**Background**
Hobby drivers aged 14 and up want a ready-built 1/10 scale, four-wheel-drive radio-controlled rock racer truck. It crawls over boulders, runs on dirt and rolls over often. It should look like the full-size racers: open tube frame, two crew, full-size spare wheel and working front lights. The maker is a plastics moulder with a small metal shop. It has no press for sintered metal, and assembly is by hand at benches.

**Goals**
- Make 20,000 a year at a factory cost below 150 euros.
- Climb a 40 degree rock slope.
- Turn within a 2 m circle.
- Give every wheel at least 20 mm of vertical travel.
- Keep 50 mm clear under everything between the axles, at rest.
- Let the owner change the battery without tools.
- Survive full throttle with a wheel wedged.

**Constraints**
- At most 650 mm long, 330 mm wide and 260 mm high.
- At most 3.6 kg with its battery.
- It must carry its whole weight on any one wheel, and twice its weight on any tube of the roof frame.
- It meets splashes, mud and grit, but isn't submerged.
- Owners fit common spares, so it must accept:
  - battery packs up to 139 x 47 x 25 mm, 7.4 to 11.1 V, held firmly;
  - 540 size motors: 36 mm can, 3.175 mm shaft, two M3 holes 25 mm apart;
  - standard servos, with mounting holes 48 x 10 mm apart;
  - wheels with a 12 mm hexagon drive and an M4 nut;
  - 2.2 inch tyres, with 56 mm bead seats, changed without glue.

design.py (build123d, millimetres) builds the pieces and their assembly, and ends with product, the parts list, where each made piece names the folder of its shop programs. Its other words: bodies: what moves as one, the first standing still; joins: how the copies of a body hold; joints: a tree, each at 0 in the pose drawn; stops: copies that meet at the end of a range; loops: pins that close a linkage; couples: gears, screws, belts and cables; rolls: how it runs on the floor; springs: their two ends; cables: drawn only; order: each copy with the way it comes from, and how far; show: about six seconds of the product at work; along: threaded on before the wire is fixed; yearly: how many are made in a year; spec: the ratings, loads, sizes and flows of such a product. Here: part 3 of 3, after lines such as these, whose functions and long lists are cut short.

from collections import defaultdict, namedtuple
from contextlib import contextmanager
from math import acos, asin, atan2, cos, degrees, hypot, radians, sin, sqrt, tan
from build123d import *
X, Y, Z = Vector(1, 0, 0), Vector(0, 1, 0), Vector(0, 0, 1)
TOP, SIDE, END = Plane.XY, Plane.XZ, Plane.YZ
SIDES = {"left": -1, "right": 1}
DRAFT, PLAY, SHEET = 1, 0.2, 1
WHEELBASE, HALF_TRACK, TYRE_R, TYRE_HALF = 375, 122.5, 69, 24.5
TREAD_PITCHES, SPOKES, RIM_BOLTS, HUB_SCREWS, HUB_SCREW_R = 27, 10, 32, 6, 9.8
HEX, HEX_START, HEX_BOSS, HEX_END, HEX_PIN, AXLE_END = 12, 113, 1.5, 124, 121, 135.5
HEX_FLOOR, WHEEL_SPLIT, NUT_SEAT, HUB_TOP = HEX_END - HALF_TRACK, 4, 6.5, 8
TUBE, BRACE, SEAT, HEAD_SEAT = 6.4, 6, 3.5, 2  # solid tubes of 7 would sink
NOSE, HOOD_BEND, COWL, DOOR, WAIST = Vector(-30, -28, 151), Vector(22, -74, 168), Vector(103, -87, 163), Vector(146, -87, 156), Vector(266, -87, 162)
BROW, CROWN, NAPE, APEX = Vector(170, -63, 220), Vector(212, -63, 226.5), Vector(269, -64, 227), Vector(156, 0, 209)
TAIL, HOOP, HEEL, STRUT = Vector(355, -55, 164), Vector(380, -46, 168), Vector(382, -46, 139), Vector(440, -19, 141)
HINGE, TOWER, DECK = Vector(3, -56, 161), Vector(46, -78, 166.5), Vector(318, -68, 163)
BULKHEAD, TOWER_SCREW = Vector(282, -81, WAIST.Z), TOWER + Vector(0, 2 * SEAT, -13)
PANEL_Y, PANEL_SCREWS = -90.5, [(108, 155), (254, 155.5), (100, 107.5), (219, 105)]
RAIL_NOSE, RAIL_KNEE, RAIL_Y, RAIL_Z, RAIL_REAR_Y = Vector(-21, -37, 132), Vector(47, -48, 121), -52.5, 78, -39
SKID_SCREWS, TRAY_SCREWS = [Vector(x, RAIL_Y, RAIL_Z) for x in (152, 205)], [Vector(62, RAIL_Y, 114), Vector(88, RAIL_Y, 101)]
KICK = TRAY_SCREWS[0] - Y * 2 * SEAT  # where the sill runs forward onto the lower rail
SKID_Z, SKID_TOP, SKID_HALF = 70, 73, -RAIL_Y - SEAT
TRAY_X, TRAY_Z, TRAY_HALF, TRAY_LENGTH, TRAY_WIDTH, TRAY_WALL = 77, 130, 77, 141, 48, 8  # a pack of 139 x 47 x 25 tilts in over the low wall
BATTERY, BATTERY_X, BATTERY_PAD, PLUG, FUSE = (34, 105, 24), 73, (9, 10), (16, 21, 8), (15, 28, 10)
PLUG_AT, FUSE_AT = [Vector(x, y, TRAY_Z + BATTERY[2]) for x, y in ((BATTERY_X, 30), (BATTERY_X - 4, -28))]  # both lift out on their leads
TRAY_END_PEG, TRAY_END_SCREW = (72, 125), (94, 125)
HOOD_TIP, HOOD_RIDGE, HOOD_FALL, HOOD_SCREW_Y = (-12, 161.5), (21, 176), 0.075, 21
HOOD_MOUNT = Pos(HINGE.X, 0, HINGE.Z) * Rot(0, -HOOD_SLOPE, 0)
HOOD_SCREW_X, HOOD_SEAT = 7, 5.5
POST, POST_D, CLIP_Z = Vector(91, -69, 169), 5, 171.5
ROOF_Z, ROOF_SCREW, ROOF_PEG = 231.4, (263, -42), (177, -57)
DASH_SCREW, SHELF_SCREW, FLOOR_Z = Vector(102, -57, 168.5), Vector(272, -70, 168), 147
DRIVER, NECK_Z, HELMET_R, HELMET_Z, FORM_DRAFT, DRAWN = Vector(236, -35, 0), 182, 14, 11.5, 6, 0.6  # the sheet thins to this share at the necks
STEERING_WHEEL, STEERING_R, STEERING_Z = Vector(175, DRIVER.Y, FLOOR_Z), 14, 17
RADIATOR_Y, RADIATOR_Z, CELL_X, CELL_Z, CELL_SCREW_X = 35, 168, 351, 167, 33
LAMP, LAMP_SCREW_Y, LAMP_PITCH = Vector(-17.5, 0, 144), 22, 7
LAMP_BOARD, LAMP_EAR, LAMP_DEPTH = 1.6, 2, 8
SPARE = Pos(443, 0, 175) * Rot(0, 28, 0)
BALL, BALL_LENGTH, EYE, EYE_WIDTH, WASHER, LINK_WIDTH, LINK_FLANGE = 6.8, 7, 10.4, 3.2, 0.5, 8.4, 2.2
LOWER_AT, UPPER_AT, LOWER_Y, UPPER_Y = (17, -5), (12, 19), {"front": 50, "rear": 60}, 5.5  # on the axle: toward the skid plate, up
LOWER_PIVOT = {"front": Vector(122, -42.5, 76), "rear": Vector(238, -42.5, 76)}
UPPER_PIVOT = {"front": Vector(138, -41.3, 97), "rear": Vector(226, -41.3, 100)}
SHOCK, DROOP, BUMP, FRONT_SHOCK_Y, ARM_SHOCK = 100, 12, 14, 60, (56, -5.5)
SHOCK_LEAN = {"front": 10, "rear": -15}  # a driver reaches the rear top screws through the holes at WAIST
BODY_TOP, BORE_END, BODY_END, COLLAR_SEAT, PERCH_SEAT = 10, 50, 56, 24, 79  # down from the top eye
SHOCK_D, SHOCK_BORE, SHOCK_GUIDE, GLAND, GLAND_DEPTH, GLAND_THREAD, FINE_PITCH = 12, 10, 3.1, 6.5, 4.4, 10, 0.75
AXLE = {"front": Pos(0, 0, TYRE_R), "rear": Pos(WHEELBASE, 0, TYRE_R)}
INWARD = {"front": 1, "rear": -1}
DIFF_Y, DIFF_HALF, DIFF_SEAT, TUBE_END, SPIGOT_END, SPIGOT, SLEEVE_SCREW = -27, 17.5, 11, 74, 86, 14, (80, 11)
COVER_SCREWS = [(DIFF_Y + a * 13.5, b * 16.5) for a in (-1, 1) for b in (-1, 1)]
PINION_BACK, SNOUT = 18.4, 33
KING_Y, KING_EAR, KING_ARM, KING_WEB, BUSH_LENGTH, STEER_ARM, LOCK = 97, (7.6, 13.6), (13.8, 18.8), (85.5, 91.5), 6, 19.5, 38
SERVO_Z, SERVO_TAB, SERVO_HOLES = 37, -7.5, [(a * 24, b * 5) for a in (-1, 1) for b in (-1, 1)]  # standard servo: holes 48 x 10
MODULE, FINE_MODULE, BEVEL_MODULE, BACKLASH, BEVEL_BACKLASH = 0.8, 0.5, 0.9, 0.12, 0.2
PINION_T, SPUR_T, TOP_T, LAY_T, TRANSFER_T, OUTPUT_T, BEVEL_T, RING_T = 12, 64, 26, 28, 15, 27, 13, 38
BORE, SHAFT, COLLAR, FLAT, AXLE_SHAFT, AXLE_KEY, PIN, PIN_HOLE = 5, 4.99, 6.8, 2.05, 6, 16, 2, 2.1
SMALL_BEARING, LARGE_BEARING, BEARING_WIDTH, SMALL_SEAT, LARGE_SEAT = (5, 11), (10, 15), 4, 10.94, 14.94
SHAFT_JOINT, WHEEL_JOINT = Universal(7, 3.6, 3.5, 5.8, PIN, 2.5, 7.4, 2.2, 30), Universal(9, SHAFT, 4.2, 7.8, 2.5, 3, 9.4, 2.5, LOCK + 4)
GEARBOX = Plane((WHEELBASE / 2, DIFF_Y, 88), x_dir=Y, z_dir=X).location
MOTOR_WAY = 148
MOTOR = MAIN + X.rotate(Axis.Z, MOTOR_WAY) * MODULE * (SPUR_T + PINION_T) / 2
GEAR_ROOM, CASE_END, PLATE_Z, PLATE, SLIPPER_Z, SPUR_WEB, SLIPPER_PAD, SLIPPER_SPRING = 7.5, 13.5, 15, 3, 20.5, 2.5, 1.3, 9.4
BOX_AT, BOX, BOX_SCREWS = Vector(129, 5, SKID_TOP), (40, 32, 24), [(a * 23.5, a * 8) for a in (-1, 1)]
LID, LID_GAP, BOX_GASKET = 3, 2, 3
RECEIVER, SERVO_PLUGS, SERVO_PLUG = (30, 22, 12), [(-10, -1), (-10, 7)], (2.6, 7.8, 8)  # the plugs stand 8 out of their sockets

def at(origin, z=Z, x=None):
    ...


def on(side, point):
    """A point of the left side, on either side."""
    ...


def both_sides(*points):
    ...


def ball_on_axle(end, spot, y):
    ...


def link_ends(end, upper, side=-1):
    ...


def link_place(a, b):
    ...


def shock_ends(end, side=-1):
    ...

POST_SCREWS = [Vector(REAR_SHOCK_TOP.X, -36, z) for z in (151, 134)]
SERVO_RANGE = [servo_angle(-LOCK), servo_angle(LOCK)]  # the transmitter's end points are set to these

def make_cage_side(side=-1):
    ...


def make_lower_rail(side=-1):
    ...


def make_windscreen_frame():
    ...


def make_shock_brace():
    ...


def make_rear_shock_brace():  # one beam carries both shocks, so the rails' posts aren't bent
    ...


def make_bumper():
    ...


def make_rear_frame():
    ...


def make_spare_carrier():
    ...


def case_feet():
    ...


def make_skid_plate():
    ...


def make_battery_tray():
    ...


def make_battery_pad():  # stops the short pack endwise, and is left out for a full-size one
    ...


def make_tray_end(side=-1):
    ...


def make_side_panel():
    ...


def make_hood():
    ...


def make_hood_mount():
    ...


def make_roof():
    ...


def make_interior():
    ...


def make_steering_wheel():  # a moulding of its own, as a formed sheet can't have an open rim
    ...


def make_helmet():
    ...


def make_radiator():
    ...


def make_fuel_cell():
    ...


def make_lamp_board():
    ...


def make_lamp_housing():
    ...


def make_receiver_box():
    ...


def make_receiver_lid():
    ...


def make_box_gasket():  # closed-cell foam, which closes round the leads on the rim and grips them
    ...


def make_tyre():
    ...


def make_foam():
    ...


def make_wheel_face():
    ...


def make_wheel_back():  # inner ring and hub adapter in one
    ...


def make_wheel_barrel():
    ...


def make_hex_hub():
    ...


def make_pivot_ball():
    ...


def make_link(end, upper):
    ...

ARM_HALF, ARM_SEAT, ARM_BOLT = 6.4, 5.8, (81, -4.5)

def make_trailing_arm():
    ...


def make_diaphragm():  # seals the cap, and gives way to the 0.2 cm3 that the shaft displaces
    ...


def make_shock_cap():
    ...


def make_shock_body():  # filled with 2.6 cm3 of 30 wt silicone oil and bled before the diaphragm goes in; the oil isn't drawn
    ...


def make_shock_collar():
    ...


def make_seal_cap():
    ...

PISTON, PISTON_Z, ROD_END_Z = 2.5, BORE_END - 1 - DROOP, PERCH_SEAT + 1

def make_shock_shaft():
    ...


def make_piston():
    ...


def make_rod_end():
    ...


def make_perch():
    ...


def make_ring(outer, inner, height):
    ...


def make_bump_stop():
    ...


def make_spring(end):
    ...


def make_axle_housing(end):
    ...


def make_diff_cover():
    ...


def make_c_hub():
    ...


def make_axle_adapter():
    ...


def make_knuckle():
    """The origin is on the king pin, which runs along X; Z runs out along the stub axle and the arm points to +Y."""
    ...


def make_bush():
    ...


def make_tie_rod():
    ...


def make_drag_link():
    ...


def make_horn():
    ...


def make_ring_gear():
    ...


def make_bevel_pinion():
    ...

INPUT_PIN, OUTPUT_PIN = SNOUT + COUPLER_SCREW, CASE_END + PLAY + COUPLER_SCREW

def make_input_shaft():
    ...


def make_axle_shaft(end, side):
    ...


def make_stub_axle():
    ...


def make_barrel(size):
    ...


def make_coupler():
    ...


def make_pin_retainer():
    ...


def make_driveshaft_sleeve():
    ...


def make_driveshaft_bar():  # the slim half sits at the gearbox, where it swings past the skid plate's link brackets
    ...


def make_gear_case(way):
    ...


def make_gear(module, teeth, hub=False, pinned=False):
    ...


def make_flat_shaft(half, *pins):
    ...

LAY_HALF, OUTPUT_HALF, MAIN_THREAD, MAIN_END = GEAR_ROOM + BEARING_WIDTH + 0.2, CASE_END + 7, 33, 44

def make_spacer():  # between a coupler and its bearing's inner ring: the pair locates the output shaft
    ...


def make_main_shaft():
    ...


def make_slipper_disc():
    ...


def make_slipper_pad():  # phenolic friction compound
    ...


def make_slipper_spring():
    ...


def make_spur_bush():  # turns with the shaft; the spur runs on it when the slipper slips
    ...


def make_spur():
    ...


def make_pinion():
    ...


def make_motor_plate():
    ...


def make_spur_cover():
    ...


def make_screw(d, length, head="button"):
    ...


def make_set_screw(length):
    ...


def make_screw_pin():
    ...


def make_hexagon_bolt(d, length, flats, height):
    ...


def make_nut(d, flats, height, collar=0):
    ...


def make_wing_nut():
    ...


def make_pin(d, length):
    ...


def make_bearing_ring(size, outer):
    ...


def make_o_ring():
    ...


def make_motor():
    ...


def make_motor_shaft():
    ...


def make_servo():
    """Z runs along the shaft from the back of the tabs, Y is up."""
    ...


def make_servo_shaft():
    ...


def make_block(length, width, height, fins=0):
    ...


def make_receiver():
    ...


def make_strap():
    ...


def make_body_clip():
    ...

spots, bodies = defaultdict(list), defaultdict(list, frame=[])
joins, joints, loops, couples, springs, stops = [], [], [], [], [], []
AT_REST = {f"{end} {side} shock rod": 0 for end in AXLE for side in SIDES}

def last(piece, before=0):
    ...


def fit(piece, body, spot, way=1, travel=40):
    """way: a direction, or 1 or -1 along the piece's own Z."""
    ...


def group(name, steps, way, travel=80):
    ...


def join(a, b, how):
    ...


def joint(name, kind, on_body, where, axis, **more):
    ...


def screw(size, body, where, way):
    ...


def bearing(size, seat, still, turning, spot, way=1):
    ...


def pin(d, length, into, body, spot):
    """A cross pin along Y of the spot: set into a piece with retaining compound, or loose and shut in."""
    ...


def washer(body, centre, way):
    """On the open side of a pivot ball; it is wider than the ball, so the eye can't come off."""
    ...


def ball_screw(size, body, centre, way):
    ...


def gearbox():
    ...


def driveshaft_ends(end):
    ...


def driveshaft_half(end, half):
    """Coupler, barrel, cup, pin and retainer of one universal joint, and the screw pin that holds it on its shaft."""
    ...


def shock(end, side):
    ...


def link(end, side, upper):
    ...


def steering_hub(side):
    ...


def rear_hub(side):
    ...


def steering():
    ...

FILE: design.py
def axle(end):
    name, ring, pinion, inward = f"{end} axle", f"{end} ring", f"{end} pinion", X * INWARD[end]
    centre, housing = AXLE[end].position + Y * DIFF_Y, f"{end.title()} axle housing"
    across, along = at(centre, Y * INWARD[end], inward), at(centre, inward, -Y * INWARD[end])
    links = [step for upper in (False, True) for side in SIDES for step in link(end, side, upper)]
    a, b = driveshaft_ends(end)
    square = (b - a).cross(Y)
    joint(pinion, "hinge", name, centre, X)
    joint(ring, "hinge", name, centre, Y)
    joint(f"{end} bar barrel", "hinge", "output", a, Y)
    joint(f"{end} bar", "hinge", f"{end} bar barrel", a, square)
    joint(f"{end} sleeve", "slide", f"{end} bar", (a + b) / 2, b - a)
    joint(f"{end} sleeve barrel", "hinge", f"{end} sleeve", b, square)
    loops.extend({"between": [f"{end} sleeve barrel", pinion], "at": b + Y * s * 2, "axis": Y} for s in (-1, 1))
    steps = [fit(housing, name, AXLE[end]), bearing("Small", housing, name, pinion, along * Pos(0, 0, PINION_BACK), -1), bearing("Small", housing, name, pinion, along * Pos(0, 0, SNOUT - BEARING_WIDTH)),
             fit("Bevel pinion", pinion, along, -1), fit("Input shaft", pinion, along, -1, 60),
             *group(ring, [fit("Ring gear", ring, across), *[bearing("Large", None, name, ring, across * Rot(turn, 0, 0) * Pos(0, 0, DIFF_SEAT)) for turn in (0, 180)]], -inward),
             fit("Diff cover", name, AXLE[end] * Rot(0, 0 if end == "front" else 180, 0), -inward),
             *[screw("M2.5x8", name, AXLE[end].position + Vector(0, y, z) - inward * 2.5, -inward) for y, z in COVER_SCREWS], *driveshaft_half(end, "sleeve")]
    couples.append({"follows": ring, "drive": pinion, "ratio": -BEVEL_T / RING_T, "between": [last("Ring gear"), last("Bevel pinion")]})
    for side, s in SIDES.items():
        shaft, body = at(AXLE[end].position, Y * s, inward), f"front {side} wheel" if end == "front" else ring
        steps += [*(steering_hub if end == "front" else rear_hub)(side), *[screw("M3x6", name, shaft.position + Y * s * SLEEVE_SCREW[0] + way * SLEEVE_SCREW[1], way) for way in (Z, -Z)],
                  fit("Hex hub", body, shaft * Pos(0, 0, HEX_START)), pin(PIN, 11, None, body, shaft * Pos(0, 0, HEX_PIN))]
    steps += [*links, screw("M3x30", name, ball_on_axle(end, UPPER_AT, 14.5), Y)]
    if end == "front":
        steps += steering()
    else:
        steps += [screw("M3x16", name, ball_on_axle(end, LOWER_AT, s * (LOWER_Y[end] + 6.5)), Y * s) for s in SIDES.values()]
    steps = group(name, steps, (b - a).normalized(), 90)
    for s in SIDES.values():
        lower, upper = on(s, LOWER_PIVOT[end]), on(s, UPPER_PIVOT[end])
        steps += [screw("M3x16", "frame", lower + Y * s * 6.5, Y * s), fit("Link bolt", "frame", at(upper + Y * s * (BALL_LENGTH / 2 + 4), Y * s)),
                  washer("frame", upper, -Y * s), fit("Lock nut M3", "frame", at(upper - Y * s * (BALL_LENGTH / 2 + WASHER), -Y * s), travel=7)]
    return steps


def shocks(end):
    steps = []
    for side, s in SIDES.items():
        top, foot = shock_ends(end, s)
        steps += group(*shock(end, side), Y * s, 110)
        if end == "rear":
            steps[-1] |= {"turn": {"at": foot, "axis": Y, "angle": 8}, "from": Z.rotate(Axis.Y, SHOCK_LEAN[end] + 8)}
        steps += ball_screw("M3x14", "frame", top, Y * s)
        if end == "front":
            steps += ball_screw("M3x25", "front axle", foot, Y * s)
        else:
            arm = link_place(*link_ends(end, False, s))
            for piece, (x, y), z in (("Link bolt", ARM_SHOCK, -s * ARM_SEAT), ("Lock nut M3", ARM_SHOCK, s * ARM_SEAT), ("Screw M3x12", ARM_BOLT, -s * ARM_HALF)):
                steps.append(fit(piece, f"rear {side} lower link", arm * Pos(x, y, z) * Rot(180 * (z < 0), 0, 0), travel=20))
    return steps


def wheel(name, body, spot, nut):
    steps = [fit("Wheel barrel", body, spot), fit("Foam", body, spot), {**fit("Tyre", body, spot), "in_place": "opened"}, fit("Wheel back", body, spot, -1), fit("Wheel face", body, spot),
             *[fit("Hub screw", body, spot * hole_spot * Pos(0, 0, HUB_TOP)) for hole_spot in PolarLocations(HUB_SCREW_R, HUB_SCREWS, 30)]]
    return [*group(name, steps, Plane(spot).z_dir), fit(nut, body, spot * Pos(0, 0, NUT_SEAT))]


def side_screws(size, *points, seat=HEAD_SEAT, body="frame"):
    return [screw(size, body, on(s, p - Y * seat), Y * s) for p in points for s in SIDES.values()]


def top_screws(*points, body="frame"):
    return [screw("M2.5x6", body, p + Z * SHEET, Z) for p in both_sides(*points)]


def receiver_box():
    steps = [fit("Receiver box", "frame", Pos(BOX_AT)), *[screw("flat M3x10", "frame", BOX_AT + Vector(x, y, SKID_Z - SKID_TOP), -Z) for x, y in BOX_SCREWS], fit("Receiver", "frame", Pos(BOX_AT + Z * 2))]
    join("Receiver", "Receiver box", "glue")  # receiver and speed controller sit on double-sided tape
    return steps


def receiver_lid():
    """Closed once the servo's lead is there."""
    lid = BOX_AT + Z * (BOX[2] + LID_GAP)
    steps = [fit("Box gasket", "frame", Pos(lid - Z * (LID_GAP + BOX_GASKET) / 2)), fit("Receiver lid", "frame", Pos(lid)),
             *[screw("M3x12", "frame", lid + Vector(x, y, LID), Z) for x, y in BOX_SCREWS], fit("Speed controller", "frame", Pos(lid + Z * LID))]
    join("Speed controller", "Receiver lid", "glue")
    return steps


def battery_tray():
    pack = Pos(BATTERY_X, 0, TRAY_Z)
    steps = [fit("Battery tray", "frame", Pos()), fit("Battery pad", "frame", pack), fit("Battery", "frame", pack), {**fit("Battery strap", "frame", Pos(Z * TRAY_Z)), "in_place": "threaded"},
             fit("Battery plug", "frame", Pos(PLUG_AT)), fit("Fuse", "frame", Pos(FUSE_AT)),
             *[fit(f"Tray end {side}", "frame", Pos(), Y * s) for side, s in SIDES.items()], *side_screws("M3x10", Vector(TRAY_END_SCREW[0], -TRAY_HALF, TRAY_END_SCREW[1]))]
    join("Battery plug", "Battery", "rests")
    join("Fuse", "Battery", "rests")
    for piece in ("Battery", "Battery pad", "Battery tray"):
        join("Battery strap", piece, "tie")  # it closes by hook and loop
    return [*group("battery tray", steps, Z), *side_screws("M3x12", TRAY_SCREWS[1])]

def cage():
    lamp = at(LAMP, -X, -Y)
    bumper = [fit("Bumper", "frame", Pos()), fit("Lamp housing", "frame", lamp * Pos(0, 0, LAMP_BOARD), -1), fit("Lamp board", "frame", lamp, -1),
              *[screw("M2.5x10", "frame", p, X) for p in both_sides(LAMP - Y * LAMP_SCREW_Y)]]
    rear = [fit("Rear frame", "frame", Pos()), fit("Radiator", "frame", Pos(BULKHEAD.X, 0, RADIATOR_Z)),
            *[screw("M3x16", "frame", p, -Z) for p in both_sides(Vector(BULKHEAD.X, RADIATOR_Y, RADIATOR_Z - 9.5))],
            fit("Fuel cell", "frame", Pos(CELL_X, 0, CELL_Z)), *[screw("M2.5x8", "frame", Vector(CELL_X + s * CELL_SCREW_X, 0, CELL_Z + 2), Z) for s in (-1, 1)]]
    crew = [fit("Interior", "frame", Pos())]
    for piece, spot, sheet in (*[("Helmet", neck, DRAWN * SHEET) for neck in both_sides(DRIVER + Z * NECK_Z)], ("Steering wheel", STEERING_WHEEL, SHEET)):
        crew += [fit(piece, "frame", Pos(spot + Z * sheet)), screw("M2.5x6", "frame", spot, -Z)]
    cabin = [fit("Windscreen frame", "frame", Pos()), *group("crew", crew, X, 200), *top_screws(DASH_SCREW)]
    return [*group("bumper", bumper, -X), *side_screws("M3x12", RAIL_NOSE), *group("rear frame", rear, Z), {"put": fit("Spare carrier", "frame", SPARE)["put"], "path": [-Z * 20, X * 110]},
            *side_screws("M3x14", STRUT, seat=SEAT), *group("cabin", cabin, Z), *top_screws(SHELF_SCREW)]


def hood():
    joint("hood", "hinge", "frame", HOOD_MOUNT.position, -Y, range=[0, 80], after={f"{side} clip": 12 for side in SIDES}, holds_by="hand")
    steps = [fit("Hood", "hood", Pos()), *[fit("Screw M2.5x6", "hood", HOOD_MOUNT * Pos(HOOD_SCREW_X, s * HOOD_SCREW_Y, HOOD_SEAT + SHEET)) for s in SIDES.values()]]
    for side, s in SIDES.items():
        spot = Vector(POST.X, s * -POST.Y, CLIP_Z)
        joint(f"{side} clip", "slide", "frame", spot, Y * s, range=[0, 12], comes_out=True)
        steps.append(fit("Body clip", f"{side} clip", at(spot, Z, Y * s), Y * s))
    return steps


order = [
    fit("Skid plate", "frame", Pos()), *receiver_box(), *group("drive unit", [*gearbox(), *driveshaft_half("front", "bar"), *driveshaft_half("rear", "bar")], Z),
    *[screw("flat M3x10", "frame", foot, -Z) for foot in case_feet()], *axle("front"), *axle("rear"), *receiver_lid(),
    *[fit(f"Lower rail {side}", "frame", Pos(), Y * s, 90) for side, s in SIDES.items()], *side_screws("M3x12", *SKID_SCREWS), *battery_tray(),
    fit("Shock brace", "frame", Pos()), fit("Rear shock brace", "frame", Pos()), *side_screws("M3x12", TOWER_SCREW, *POST_SCREWS), *shocks("front"), *shocks("rear"), *cage(),
    fit("Cage side left", "frame", Pos(), -Y, 90), fit("Hood mount", "hood", HOOD_MOUNT, Y, 60), fit("Cage side right", "frame", Pos(), Y, 90),
    *side_screws("M3x12", NOSE, COWL, BULKHEAD, BROW, NAPE, HOOP), *side_screws("M3x20", KICK, TOWER, DECK, HEEL), *side_screws("M3x12", HINGE, seat=HEAD_SEAT + PLAY, body="hood"),
    fit("Roof", "frame", Pos()), *top_screws(Vector(*ROOF_SCREW, ROOF_Z)),
    *[fit("Side panel", "frame", SIDE.offset(-s * -PANEL_Y - SHEET * (s > 0)).location, Y * s) for s in SIDES.values()],
    *side_screws("M2.5x6", *[Vector(x, PANEL_Y, z) for x, z in PANEL_SCREWS], seat=SHEET), *hood(),
    *[step for end in AXLE for side, s in SIDES.items()
      for step in wheel(f"{end} {side} wheel", f"front {side} wheel" if end == "front" else "rear ring", at(AXLE[end].position + Y * s * HALF_TRACK, Y * s, X), "Lock nut M4")],
    fit("Spare bolt", "frame", SPARE * Pos(0, 0, HEX_FLOOR - 4) * Rot(180, 0, 0)), *wheel("spare wheel", "frame", SPARE, "Wing nut")]


def copies(piece, part):
    return [spot * part for spot in spots[piece]]


if __name__ == "__main__":
    assembly = Compound(children=[
        *copies("Cage side left", make_cage_side(-1)),  # Cage side left
        *copies("Cage side right", make_cage_side(1)),  # Cage side right
        *copies("Lower rail left", make_lower_rail(-1)),  # Lower rail left
        *copies("Lower rail right", make_lower_rail(1)),  # Lower rail right
        *copies("Windscreen frame", make_windscreen_frame()),  # Windscreen frame
        *copies("Shock brace", make_shock_brace()),  # Shock brace
        *copies("Rear shock brace", make_rear_shock_brace()),  # Rear shock brace
        *copies("Bumper", make_bumper()),  # Bumper
        *copies("Rear frame", make_rear_frame()),  # Rear frame
        *copies("Spare carrier", make_spare_carrier()),  # Spare carrier
        *copies("Skid plate", make_skid_plate()),  # Skid plate
        *copies("Battery tray", make_battery_tray()),  # Battery tray
        *copies("Battery pad", make_battery_pad()),  # Battery pad
        *copies("Tray end left", make_tray_end(-1)),  # Tray end left
        *copies("Tray end right", make_tray_end(1)),  # Tray end right
        *copies("Side panel", make_side_panel()),  # Side panel
        *copies("Hood", make_hood()),  # Hood
        *copies("Hood mount", make_hood_mount()),  # Hood mount
        *copies("Roof", make_roof()),  # Roof
        *copies("Interior", make_interior()),  # Interior
        *copies("Helmet", make_helmet()),  # Helmet
        *copies("Steering wheel", make_steering_wheel()),  # Steering wheel
        *copies("Radiator", make_radiator()),  # Radiator
        *copies("Fuel cell", make_fuel_cell()),  # Fuel cell
        *copies("Lamp board", make_lamp_board()),  # Lamp board
        *copies("Lamp housing", make_lamp_housing()),  # Lamp housing
        *copies("Receiver box", make_receiver_box()),  # Receiver box
        *copies("Receiver lid", make_receiver_lid()),  # Receiver lid
        *copies("Box gasket", make_box_gasket()),  # Box gasket
        *copies("Tyre", make_tyre()),  # Tyre
        *copies("Foam", make_foam()),  # Foam
        *copies("Wheel face", make_wheel_face()),  # Wheel face
        *copies("Wheel back", make_wheel_back()),  # Wheel back
        *copies("Wheel barrel", make_wheel_barrel()),  # Wheel barrel
        *copies("Hex hub", make_hex_hub()),  # Hex hub
        *copies("Pivot ball", make_pivot_ball()),  # Pivot ball
        *copies("Front upper link", make_link("front", True)),  # Front upper link
        *copies("Front lower link", make_link("front", False)),  # Front lower link
        *copies("Rear upper link", make_link("rear", True)),  # Rear upper link
        *copies("Trailing arm", make_trailing_arm()),  # Trailing arm
        *copies("Shock cap", make_shock_cap()),  # Shock cap
        *copies("Diaphragm", make_diaphragm()),  # Diaphragm
        *copies("Shock body", make_shock_body()),  # Shock body
        *copies("Shock collar", make_shock_collar()),  # Shock collar
        *copies("Seal cap", make_seal_cap()),  # Seal cap
        *copies("Shock shaft", make_shock_shaft()),  # Shock shaft
        *copies("Piston", make_piston()),  # Piston
        *copies("Rod end", make_rod_end()),  # Rod end
        *copies("Perch", make_perch()),  # Perch
        *copies("Bump stop", make_bump_stop()),  # Bump stop
        *copies("Front spring", make_spring("front")),  # Front spring
        *copies("Rear spring", make_spring("rear")),  # Rear spring
        *copies("Front axle housing", make_axle_housing("front")),  # Front axle housing
        *copies("Rear axle housing", make_axle_housing("rear")),  # Rear axle housing
        *copies("Diff cover", make_diff_cover()),  # Diff cover
        *copies("C-hub", make_c_hub()),  # C-hub
        *copies("Axle adapter", make_axle_adapter()),  # Axle adapter
        *copies("Knuckle", make_knuckle()),  # Knuckle
        *copies("Bush", make_bush()),  # Bush
        *copies("Tie rod", make_tie_rod()),  # Tie rod
        *copies("Drag link", make_drag_link()),  # Drag link
        *copies("Horn", make_horn()),  # Horn
        *copies("Ring gear", make_ring_gear()),  # Ring gear
        *copies("Bevel pinion", make_bevel_pinion()),  # Bevel pinion
        *copies("Input shaft", make_input_shaft()),  # Input shaft
        *copies("Stub axle", make_stub_axle()),  # Stub axle
        *copies("Barrel", make_barrel(SHAFT_JOINT)),  # Barrel
        *copies("Wheel joint barrel", make_barrel(WHEEL_JOINT)),  # Wheel joint barrel
        *copies("Coupler", make_coupler()),  # Coupler
        *copies("Driveshaft sleeve", make_driveshaft_sleeve()),  # Driveshaft sleeve
        *copies("Driveshaft bar", make_driveshaft_bar()),  # Driveshaft bar
        *copies("Pin retainer", make_pin_retainer()),  # Pin retainer
        *copies("Front shaft left", make_axle_shaft("front", -1)),  # Front shaft left
        *copies("Front shaft right", make_axle_shaft("front", 1)),  # Front shaft right
        *copies("Rear shaft left", make_axle_shaft("rear", -1)),  # Rear shaft left
        *copies("Rear shaft right", make_axle_shaft("rear", 1)),  # Rear shaft right
        *copies("Gear case front", make_gear_case(-1)),  # Gear case front
        *copies("Gear case rear", make_gear_case(1)),  # Gear case rear
        *copies("Top gear", make_gear(FINE_MODULE, TOP_T, hub=True, pinned=True)),  # Top gear
        *copies("Lay gear", make_gear(FINE_MODULE, LAY_T)),  # Lay gear
        *copies("Transfer gear", make_gear(MODULE, TRANSFER_T)),  # Transfer gear
        *copies("Idler gear", make_gear(MODULE, TRANSFER_T, hub=True)),  # Idler gear
        *copies("Output gear", make_gear(MODULE, OUTPUT_T, hub=True)),  # Output gear
        *copies("Lay shaft", make_flat_shaft(LAY_HALF)),  # Lay shaft
        *copies("Output shaft", make_flat_shaft(OUTPUT_HALF, -OUTPUT_PIN, OUTPUT_PIN)),  # Output shaft
        *copies("Spacer", make_spacer()),  # Spacer
        *copies("Main shaft", make_main_shaft()),  # Main shaft
        *copies("Slipper disc", make_slipper_disc()),  # Slipper disc
        *copies("Slipper pad", make_slipper_pad()),  # Slipper pad
        *copies("Slipper spring", make_slipper_spring()),  # Slipper spring
        *copies("Spur", make_spur()),  # Spur
        *copies("Spur bush", make_spur_bush()),  # Spur bush
        *copies("Pinion", make_pinion()),  # Pinion
        *copies("Motor plate", make_motor_plate()),  # Motor plate
        *copies("Spur cover", make_spur_cover()),  # Spur cover
        *copies("Screw M3x6", make_screw(3, 6)),  # Screw M3x6
        *copies("Screw M3x10", make_screw(3, 10)),  # Screw M3x10
        *copies("Screw M3x12", make_screw(3, 12)),  # Screw M3x12
        *copies("Screw M3x14", make_screw(3, 14)),  # Screw M3x14
        *copies("Screw M3x16", make_screw(3, 16)),  # Screw M3x16
        *copies("Screw M3x20", make_screw(3, 20)),  # Screw M3x20
        *copies("Screw M3x25", make_screw(3, 25)),  # Screw M3x25
        *copies("Screw M3x30", make_screw(3, 30)),  # Screw M3x30
        *copies("Screw flat M3x10", make_screw(3, 10, "flat")),  # Screw flat M3x10
        *copies("Screw M2.5x6", make_screw(2.5, 6)),  # Screw M2.5x6
        *copies("Screw M2.5x8", make_screw(2.5, 8, "cap")),  # Screw M2.5x8
        *copies("Screw M2.5x10", make_screw(2.5, 10, "cap")),  # Screw M2.5x10
        *copies("Hub screw", make_screw(2.5, 12, "cap")),  # Hub screw
        *copies("Motor screw", make_screw(3, 6)),  # Motor screw
        *copies("Horn screw", make_screw(3, 6)),  # Horn screw
        *copies("Link bolt", make_screw(3, 16)),  # Link bolt
        *copies("Spare bolt", make_hexagon_bolt(4, 16, 7, 2.8)),  # Spare bolt
        *copies("Screw pin", make_screw_pin()),  # Screw pin
        *copies("Pinion screw", make_set_screw(3)),  # Pinion screw
        *copies("Lock nut M3", make_nut(3, 5.5, 2.4, 1.6)),  # Lock nut M3
        *copies("Lock nut M4", make_nut(4, 7, 3.2, 1.8)),  # Lock nut M4
        *copies("Piston nut", make_nut(2.5, 5, 2, 0.75)),  # Piston nut
        *copies("Piston washer", make_ring(6, 2.7, WASHER)),  # Piston washer
        *copies("Wing nut", make_wing_nut()),  # Wing nut
        *copies("Slipper washer", make_ring(9, 4.3, 0.8)),  # Slipper washer
        *copies("Ball washer", make_ring(7, 3.2, WASHER)),  # Ball washer
        *copies("Pin 2x8", make_pin(PIN, 8)),  # Pin 2x8
        *copies("Pin 2x11", make_pin(PIN, 11)),  # Pin 2x11
        *copies("Pin 2x12", make_pin(PIN, 12)),  # Pin 2x12
        *copies("Pin 2.5x12", make_pin(WHEEL_JOINT.pin, 12)),  # Pin 2.5x12
        *copies("Small bearing outer ring", make_bearing_ring(SMALL_BEARING, True)),  # Small bearing outer ring
        *copies("Small bearing inner ring", make_bearing_ring(SMALL_BEARING, False)),  # Small bearing inner ring
        *copies("Large bearing outer ring", make_bearing_ring(LARGE_BEARING, True)),  # Large bearing outer ring
        *copies("Large bearing inner ring", make_bearing_ring(LARGE_BEARING, False)),  # Large bearing inner ring
        *copies("O-ring", make_o_ring()),  # O-ring
        *copies("Motor", make_motor()),  # Motor
        *copies("Motor shaft", make_motor_shaft()),  # Motor shaft
        *copies("Servo", make_servo()),  # Servo
        *copies("Servo shaft", make_servo_shaft()),  # Servo shaft
        *copies("Body clip", make_body_clip()),  # Body clip
        *copies("Speed controller", make_block(35.6, 34, 18, 8)),  # Speed controller
        *copies("Receiver", make_receiver()),  # Receiver
        *copies("Battery", make_block(*BATTERY)),  # Battery
        *copies("Battery plug", make_block(*PLUG)),  # Battery plug
        *copies("Fuse", make_block(*FUSE)),  # Fuse
        *copies("Battery strap", make_strap()),  # Battery strap
    ])


def thread(male, d, pitch, z0, z1):
    return {"male": male, "d": d, "pitch": pitch, "from": [0, 0, z0], "to": [0, 0, z1]}


THREADS = {"Shock body": [thread(True, SHOCK_D, FINE_PITCH, -BODY_TOP, -COLLAR_SEAT - 6), thread(True, GLAND_THREAD, FINE_PITCH, -BODY_END, -BORE_END - 1.5)],
           "Shock cap": [thread(False, 12, 0.75, -17, -BODY_TOP - 1.5)], "Shock collar": [thread(False, 12, 0.75, 0, 3)], "Seal cap": [thread(False, 10, 0.75, 4, 1.5)],
           "Shock shaft": [thread(True, 2.5, 0.45, 7, 1), thread(True, 3, 0.5, PISTON_Z - ROD_END_Z - 7, PISTON_Z - ROD_END_Z + 1)],
           "Rod end": [thread(False, 3, 0.5, SHOCK - ROD_END_Z, SHOCK - ROD_END_Z - 8)]}


def made(material, finish, *names):
    return {name: {"folder": name.lower().replace(" ", "_").replace("-", "_"), "material": material, "finish": finish, "threads": THREADS.get(name, [])} for name in names}


def forming_screw(head, d, length, start=0):
    return {"bought": f"thread-forming {head} screw M{d}x{length}", "material": "steel", "finish": "stainless steel",
            "threads": [thread(True, d, -0.5 if d == 3 else -0.45, -start, -length)]}


def unit(name, finish, grams, **more):
    return {"bought": name, "finish": finish, "grams": grams, **more}


def tapped(start, end):
    return {"male": False, "d": 3, "pitch": 0.5, "from": start, "to": end}


def lead(d, start, *points, end_on="frame"):  # the leads' small plugs and cable ties are left out
    """A wire through (place, heading) pairs."""
    *middle, end = points
    return {"d": d, "finish": "black rubber", "through": [["frame", *p] for p in (start, *middle)] + [[end_on, *end]]}

def wiring():
    controller, motor = BOX_AT + Z * (BOX[2] + LID_GAP + LID + 8), GEARBOX * Pos(MOTOR + Z * PLATE_Z) * Rot(0, 0, MOTOR_WAY)
    pack, servo = Vector(BATTERY_X, BATTERY[1] / 2, TRAY_Z + 16), AXLE["front"].position + Vector(SERVO_TAB + 28, 4, SERVO_Z)
    plug, fuse, socket = PLUG_AT + Z * 4, FUSE_AT + Z * 5, PLUG_AT + Vector(0, -PLUG[1] / 2, 4)
    wires = [lead(2.5, (socket - X * 3.6, -Y), (fuse + Y * FUSE[1] / 2, -Y)),
             lead(2.5, (fuse - Y * FUSE[1] / 2, -Y), (Vector(88, -65, 150), X), (Vector(110, -30, 144), Y), (controller + Vector(-15, -12, 5), -Z)),
             lead(2.5, (socket + X * 3.6, -Y), (Vector(82, -42, 158), -Y), (Vector(92, -59, 151), X), (Vector(106, -30, 148), Y), (controller + Vector(-15, -7, 5), -Z))]
    for core in (-Y * 2.54, Vector(), Y * 2.54):  # plus, minus and signal; the servo's lead has slack for the axle
        throttle, steer = [BOX_AT + core + Vector(x, y, 2 + RECEIVER[2] + SERVO_PLUG[2]) for x, y in SERVO_PLUGS]
        a, b = [Vector(BOX_AT.X + 1 - BOX[0] / 2, p.Y, BOX_AT.Z + BOX[2] + 0.5) for p in (throttle, steer)]
        wires += [lead(1, (throttle, Z), (a, -X), (a + Vector(-7, 3, 7), Z), (controller + core + Vector(-17.8, 3, 0), X)),
                  lead(1, (steer, Z), (b, -X), (Vector(70, 4, 96) + core, -X), (Vector(45, 4, 112) + core, -X), (servo + core, -X), end_on="front axle")]
    for s in (-1, 1):
        wires += [lead(2.5, (pack + X * s * 3.6, Y), (pack + Vector(s * 3.6, 14, 7), Z), (plug + Vector(s * 3.6, PLUG[1] / 2), -Y)),
                  lead(2.5, (controller + Vector(4 + s * 2.5, -15, 5), Z), ((motor * Pos(0, s * 12.3, -53)).position, X)),
                  lead(1, (controller + Vector(-17.8, 12 + s * 1.8, 0), -X), (Vector(60, 26 + s * 1.8, 122), -X), (Vector(20, 14 + s * 1.8, 138), -X), (LAMP + Vector(0, s * 1.8, -2.9), -X))]
    return wires


DARK, GREY, PANEL = "#8a8c90 plastic", "#bfc1c4 plastic", "#d2d3d5 plastic"
MOTOR_NAME, SERVO_NAME = "brushed motor 540, 35 turns, 7.4 to 11.1 V, with suppression capacitors", "waterproof steering servo 40 x 20 x 38, 6 V, 1.47 N m"
product = {
    "name": "1/10 scale 4WD radio-controlled rock racer truck",
    "yearly": 20000,
    "pieces": {
        **made("PA6-GF30", GREY, "Cage side left", "Cage side right", "Lower rail left", "Lower rail right", "Windscreen frame", "Shock brace", "Rear shock brace", "Bumper", "Rear frame", "Spare carrier",
               "Hood mount", "Skid plate", "Battery tray", "Tray end left", "Tray end right", "Front axle housing", "Rear axle housing", "Diff cover", "C-hub", "Axle adapter", "Knuckle",
               "Tie rod", "Driveshaft sleeve", "Driveshaft bar", "Gear case front", "Gear case rear", "Wheel face", "Wheel back", "Wheel barrel"),
        **made("PA6", GREY, "Drag link", "Front upper link", "Front lower link", "Rear upper link", "Trailing arm", "Shock cap", "Shock collar", "Rod end", "Perch", "Spur bush"),
        **made("ASA", GREY, "Steering wheel", "Radiator", "Fuel cell", "Lamp housing", "Receiver box", "Receiver lid", "Spur cover"),
        **made("ASA", PANEL, "Helmet"),
        **made("PC", PANEL, "Side panel", "Hood", "Roof", "Interior"),
        **made("acetal (POM)", DARK, "Pivot ball", "Piston", "Spur", "Pin retainer", "Spacer"),
        **made("rubber NR", "#b0b2b5 plastic", "Tyre"),
        **made("rubber EPDM", "black rubber", "Bump stop", "Diaphragm"),
        **made("foam", GREY, "Foam", "Box gasket", "Battery pad"),
        **made("bakelite", "#6b4a2e plastic", "Slipper pad"),
        **made("aluminium 6061-T6", "aluminium", "Shock body", "Seal cap", "Hex hub"),
        **made("aluminium A380", "aluminium", "Motor plate"),
        **made("zinc", "zinc", "Horn"),
        **made("brass C360", "brass", "Bush"),
        **made("stainless steel 304", "stainless steel", "Shock shaft"),
        **made("stainless spring steel 301", "stainless steel", "Slipper disc"),
        **made("spring steel", "zinc steel", "Front spring", "Rear spring", "Slipper spring"),
        **made("alloy steel 42CrMo4", "blackened steel", "Input shaft", "Stub axle", "Barrel", "Wheel joint barrel", "Coupler", "Front shaft left", "Front shaft right", "Rear shaft left", "Rear shaft right",
               "Lay shaft", "Output shaft", "Main shaft", "Pinion", "Ring gear", "Bevel pinion"),
        **made("case-hardening steel 16MnCr5", "blackened steel", "Top gear", "Lay gear", "Transfer gear", "Idler gear", "Output gear"),
        **made("FR4", "green", "Lamp board"),
        **{f"Screw M3x{length}": forming_screw("button", 3, length) for length in (6, 10, 12, 14, 16, 20, 25, 30)},
        "Screw flat M3x10": forming_screw("countersunk", 3, 10, 1.9), "Screw M2.5x6": forming_screw("button", 2.5, 6),
        "Screw M2.5x8": forming_screw("cap", 2.5, 8), "Screw M2.5x10": forming_screw("cap", 2.5, 10), "Hub screw": forming_screw("cap", 2.5, 12),
        # screw pins, the pinion's screw and the screws of motor and horn take thread locker, which isn't listed
        **{name: {"bought": size, "finish": "stainless steel"} for name, size in {
            "Motor screw": "ISO7380 M3x6", "Horn screw": "ISO7380 M3x6", "Link bolt": "ISO7380 M3x16", "Spare bolt": "ISO4017 M4x16",
            "Pinion screw": "ISO4026 M3x3", "Lock nut M3": "ISO10511 M3", "Lock nut M4": "ISO10511 M4", "Piston nut": "ISO10511 M2.5", "Wing nut": "DIN315 M4",
            "Slipper washer": "ISO7089 M4", "Ball washer": "ISO7089 M3", "Piston washer": "ISO7089 M2.5"}.items()},
        **{f"Pin {size}": {"bought": f"hardened dowel pin {size}, ISO 8734", "finish": "steel", "material": "steel"} for size in ("2x8", "2x12", "2.5x12")},
        "Pin 2x11": {"bought": "hardened drive pin 2x11 for 12 mm hexes", "finish": "steel", "material": "steel"},
        "Screw pin": {"bought": "socket screw pin M4, 2.5 pin, 12 long", "finish": "blackened steel", "material": "steel", "threads": [thread(True, 4, 0.7, 0, 4)]},
        "O-ring": {"bought": "ORING 3x2"},
        **{f"{size} bearing {ring} ring": {"bought": f"sealed ball bearing {name}", "finish": "steel", "material": "steel"}
           for size, name in (("Small", "MR115 5x11x4"), ("Large", "6700 10x15x4")) for ring in ("outer", "inner")},
        "Motor": unit(MOTOR_NAME, "zinc steel", 160, threads=[tapped([0, y, 0], [0, y, -5]) for y in (-12.5, 12.5)]), "Motor shaft": unit(MOTOR_NAME, "steel", 1.5),
        "Servo": unit(SERVO_NAME, DARK, 52), "Servo shaft": unit(SERVO_NAME, "brass", 1.5, threads=[tapped([0, 0, 3], [0, 0, -4])]),
        "Speed controller": unit("waterproof brushed speed controller 60 A, 6 V 3 A output, light port, heat and low-voltage cut-off", DARK, 40),
        "Receiver": unit("3-channel 2.4 GHz receiver 6 V, with the plugs of servo and speed controller", DARK, 8),
        "Battery": unit("3-cell lithium pack 11.1 V 2200 mAh 30C", DARK, 185),
        "Battery plug": unit("XT60 plug and socket 60 A", DARK, 7),  # parting them switches the truck off; drawn mated, as one
        "Fuse": unit("mini blade fuse 30 A in a sealed in-line holder", DARK, 8),
        "Battery strap": unit("hook-and-loop strap 16 x 200", "black rubber", 3, material="fabric", flexible=True),
        "Body clip": unit("body clip, 1 mm wire, for a 5 mm post", "zinc steel", 0.3, material="spring steel", flexible=True)},
    "bodies": bodies, "joins": joins, "joints": joints, "loops": loops, "couples": couples, "springs": springs, "stops": stops, "cables": wiring(), "order": order,
    "spec": {"size": [580, 294, 234], "grams": 3240, "volts": 11.1, "loads": [{"joint": "motor", "newton_metres": 0.15}],
             "work": [{"drive": "servo", "by": "motor", "out": "left knuckle", "travel": 2 * LOCK - 1, "newtons": 500, "rated": 1470}]},
    "rolls": {"along": [-1, 0, 0], "wheels": [["front left wheel", "Tyre-1"], ["front right wheel", "Tyre-2"], ["rear ring", "Tyre-3", "Tyre-4"]], "driven_by": "rear ring"},
    "show": [{"light": True, "seconds": 0.5}, {"move": {**AT_REST, "servo": 0, "motor": 5400}, "seconds": 2, "steady": True}, {"move": {**AT_REST, "servo": SERVO_RANGE[1]}, "seconds": 1},
             {"move": {**AT_REST, "servo": 0, "front left shock rod": BUMP, "front right shock rod": BUMP}, "seconds": 1},
             {"move": {**AT_REST, "servo": 0, "rear left shock rod": BUMP, "rear right shock rod": BUMP}, "seconds": 1}, {"move": {**AT_REST, "servo": 0}, "seconds": 0.5}]}
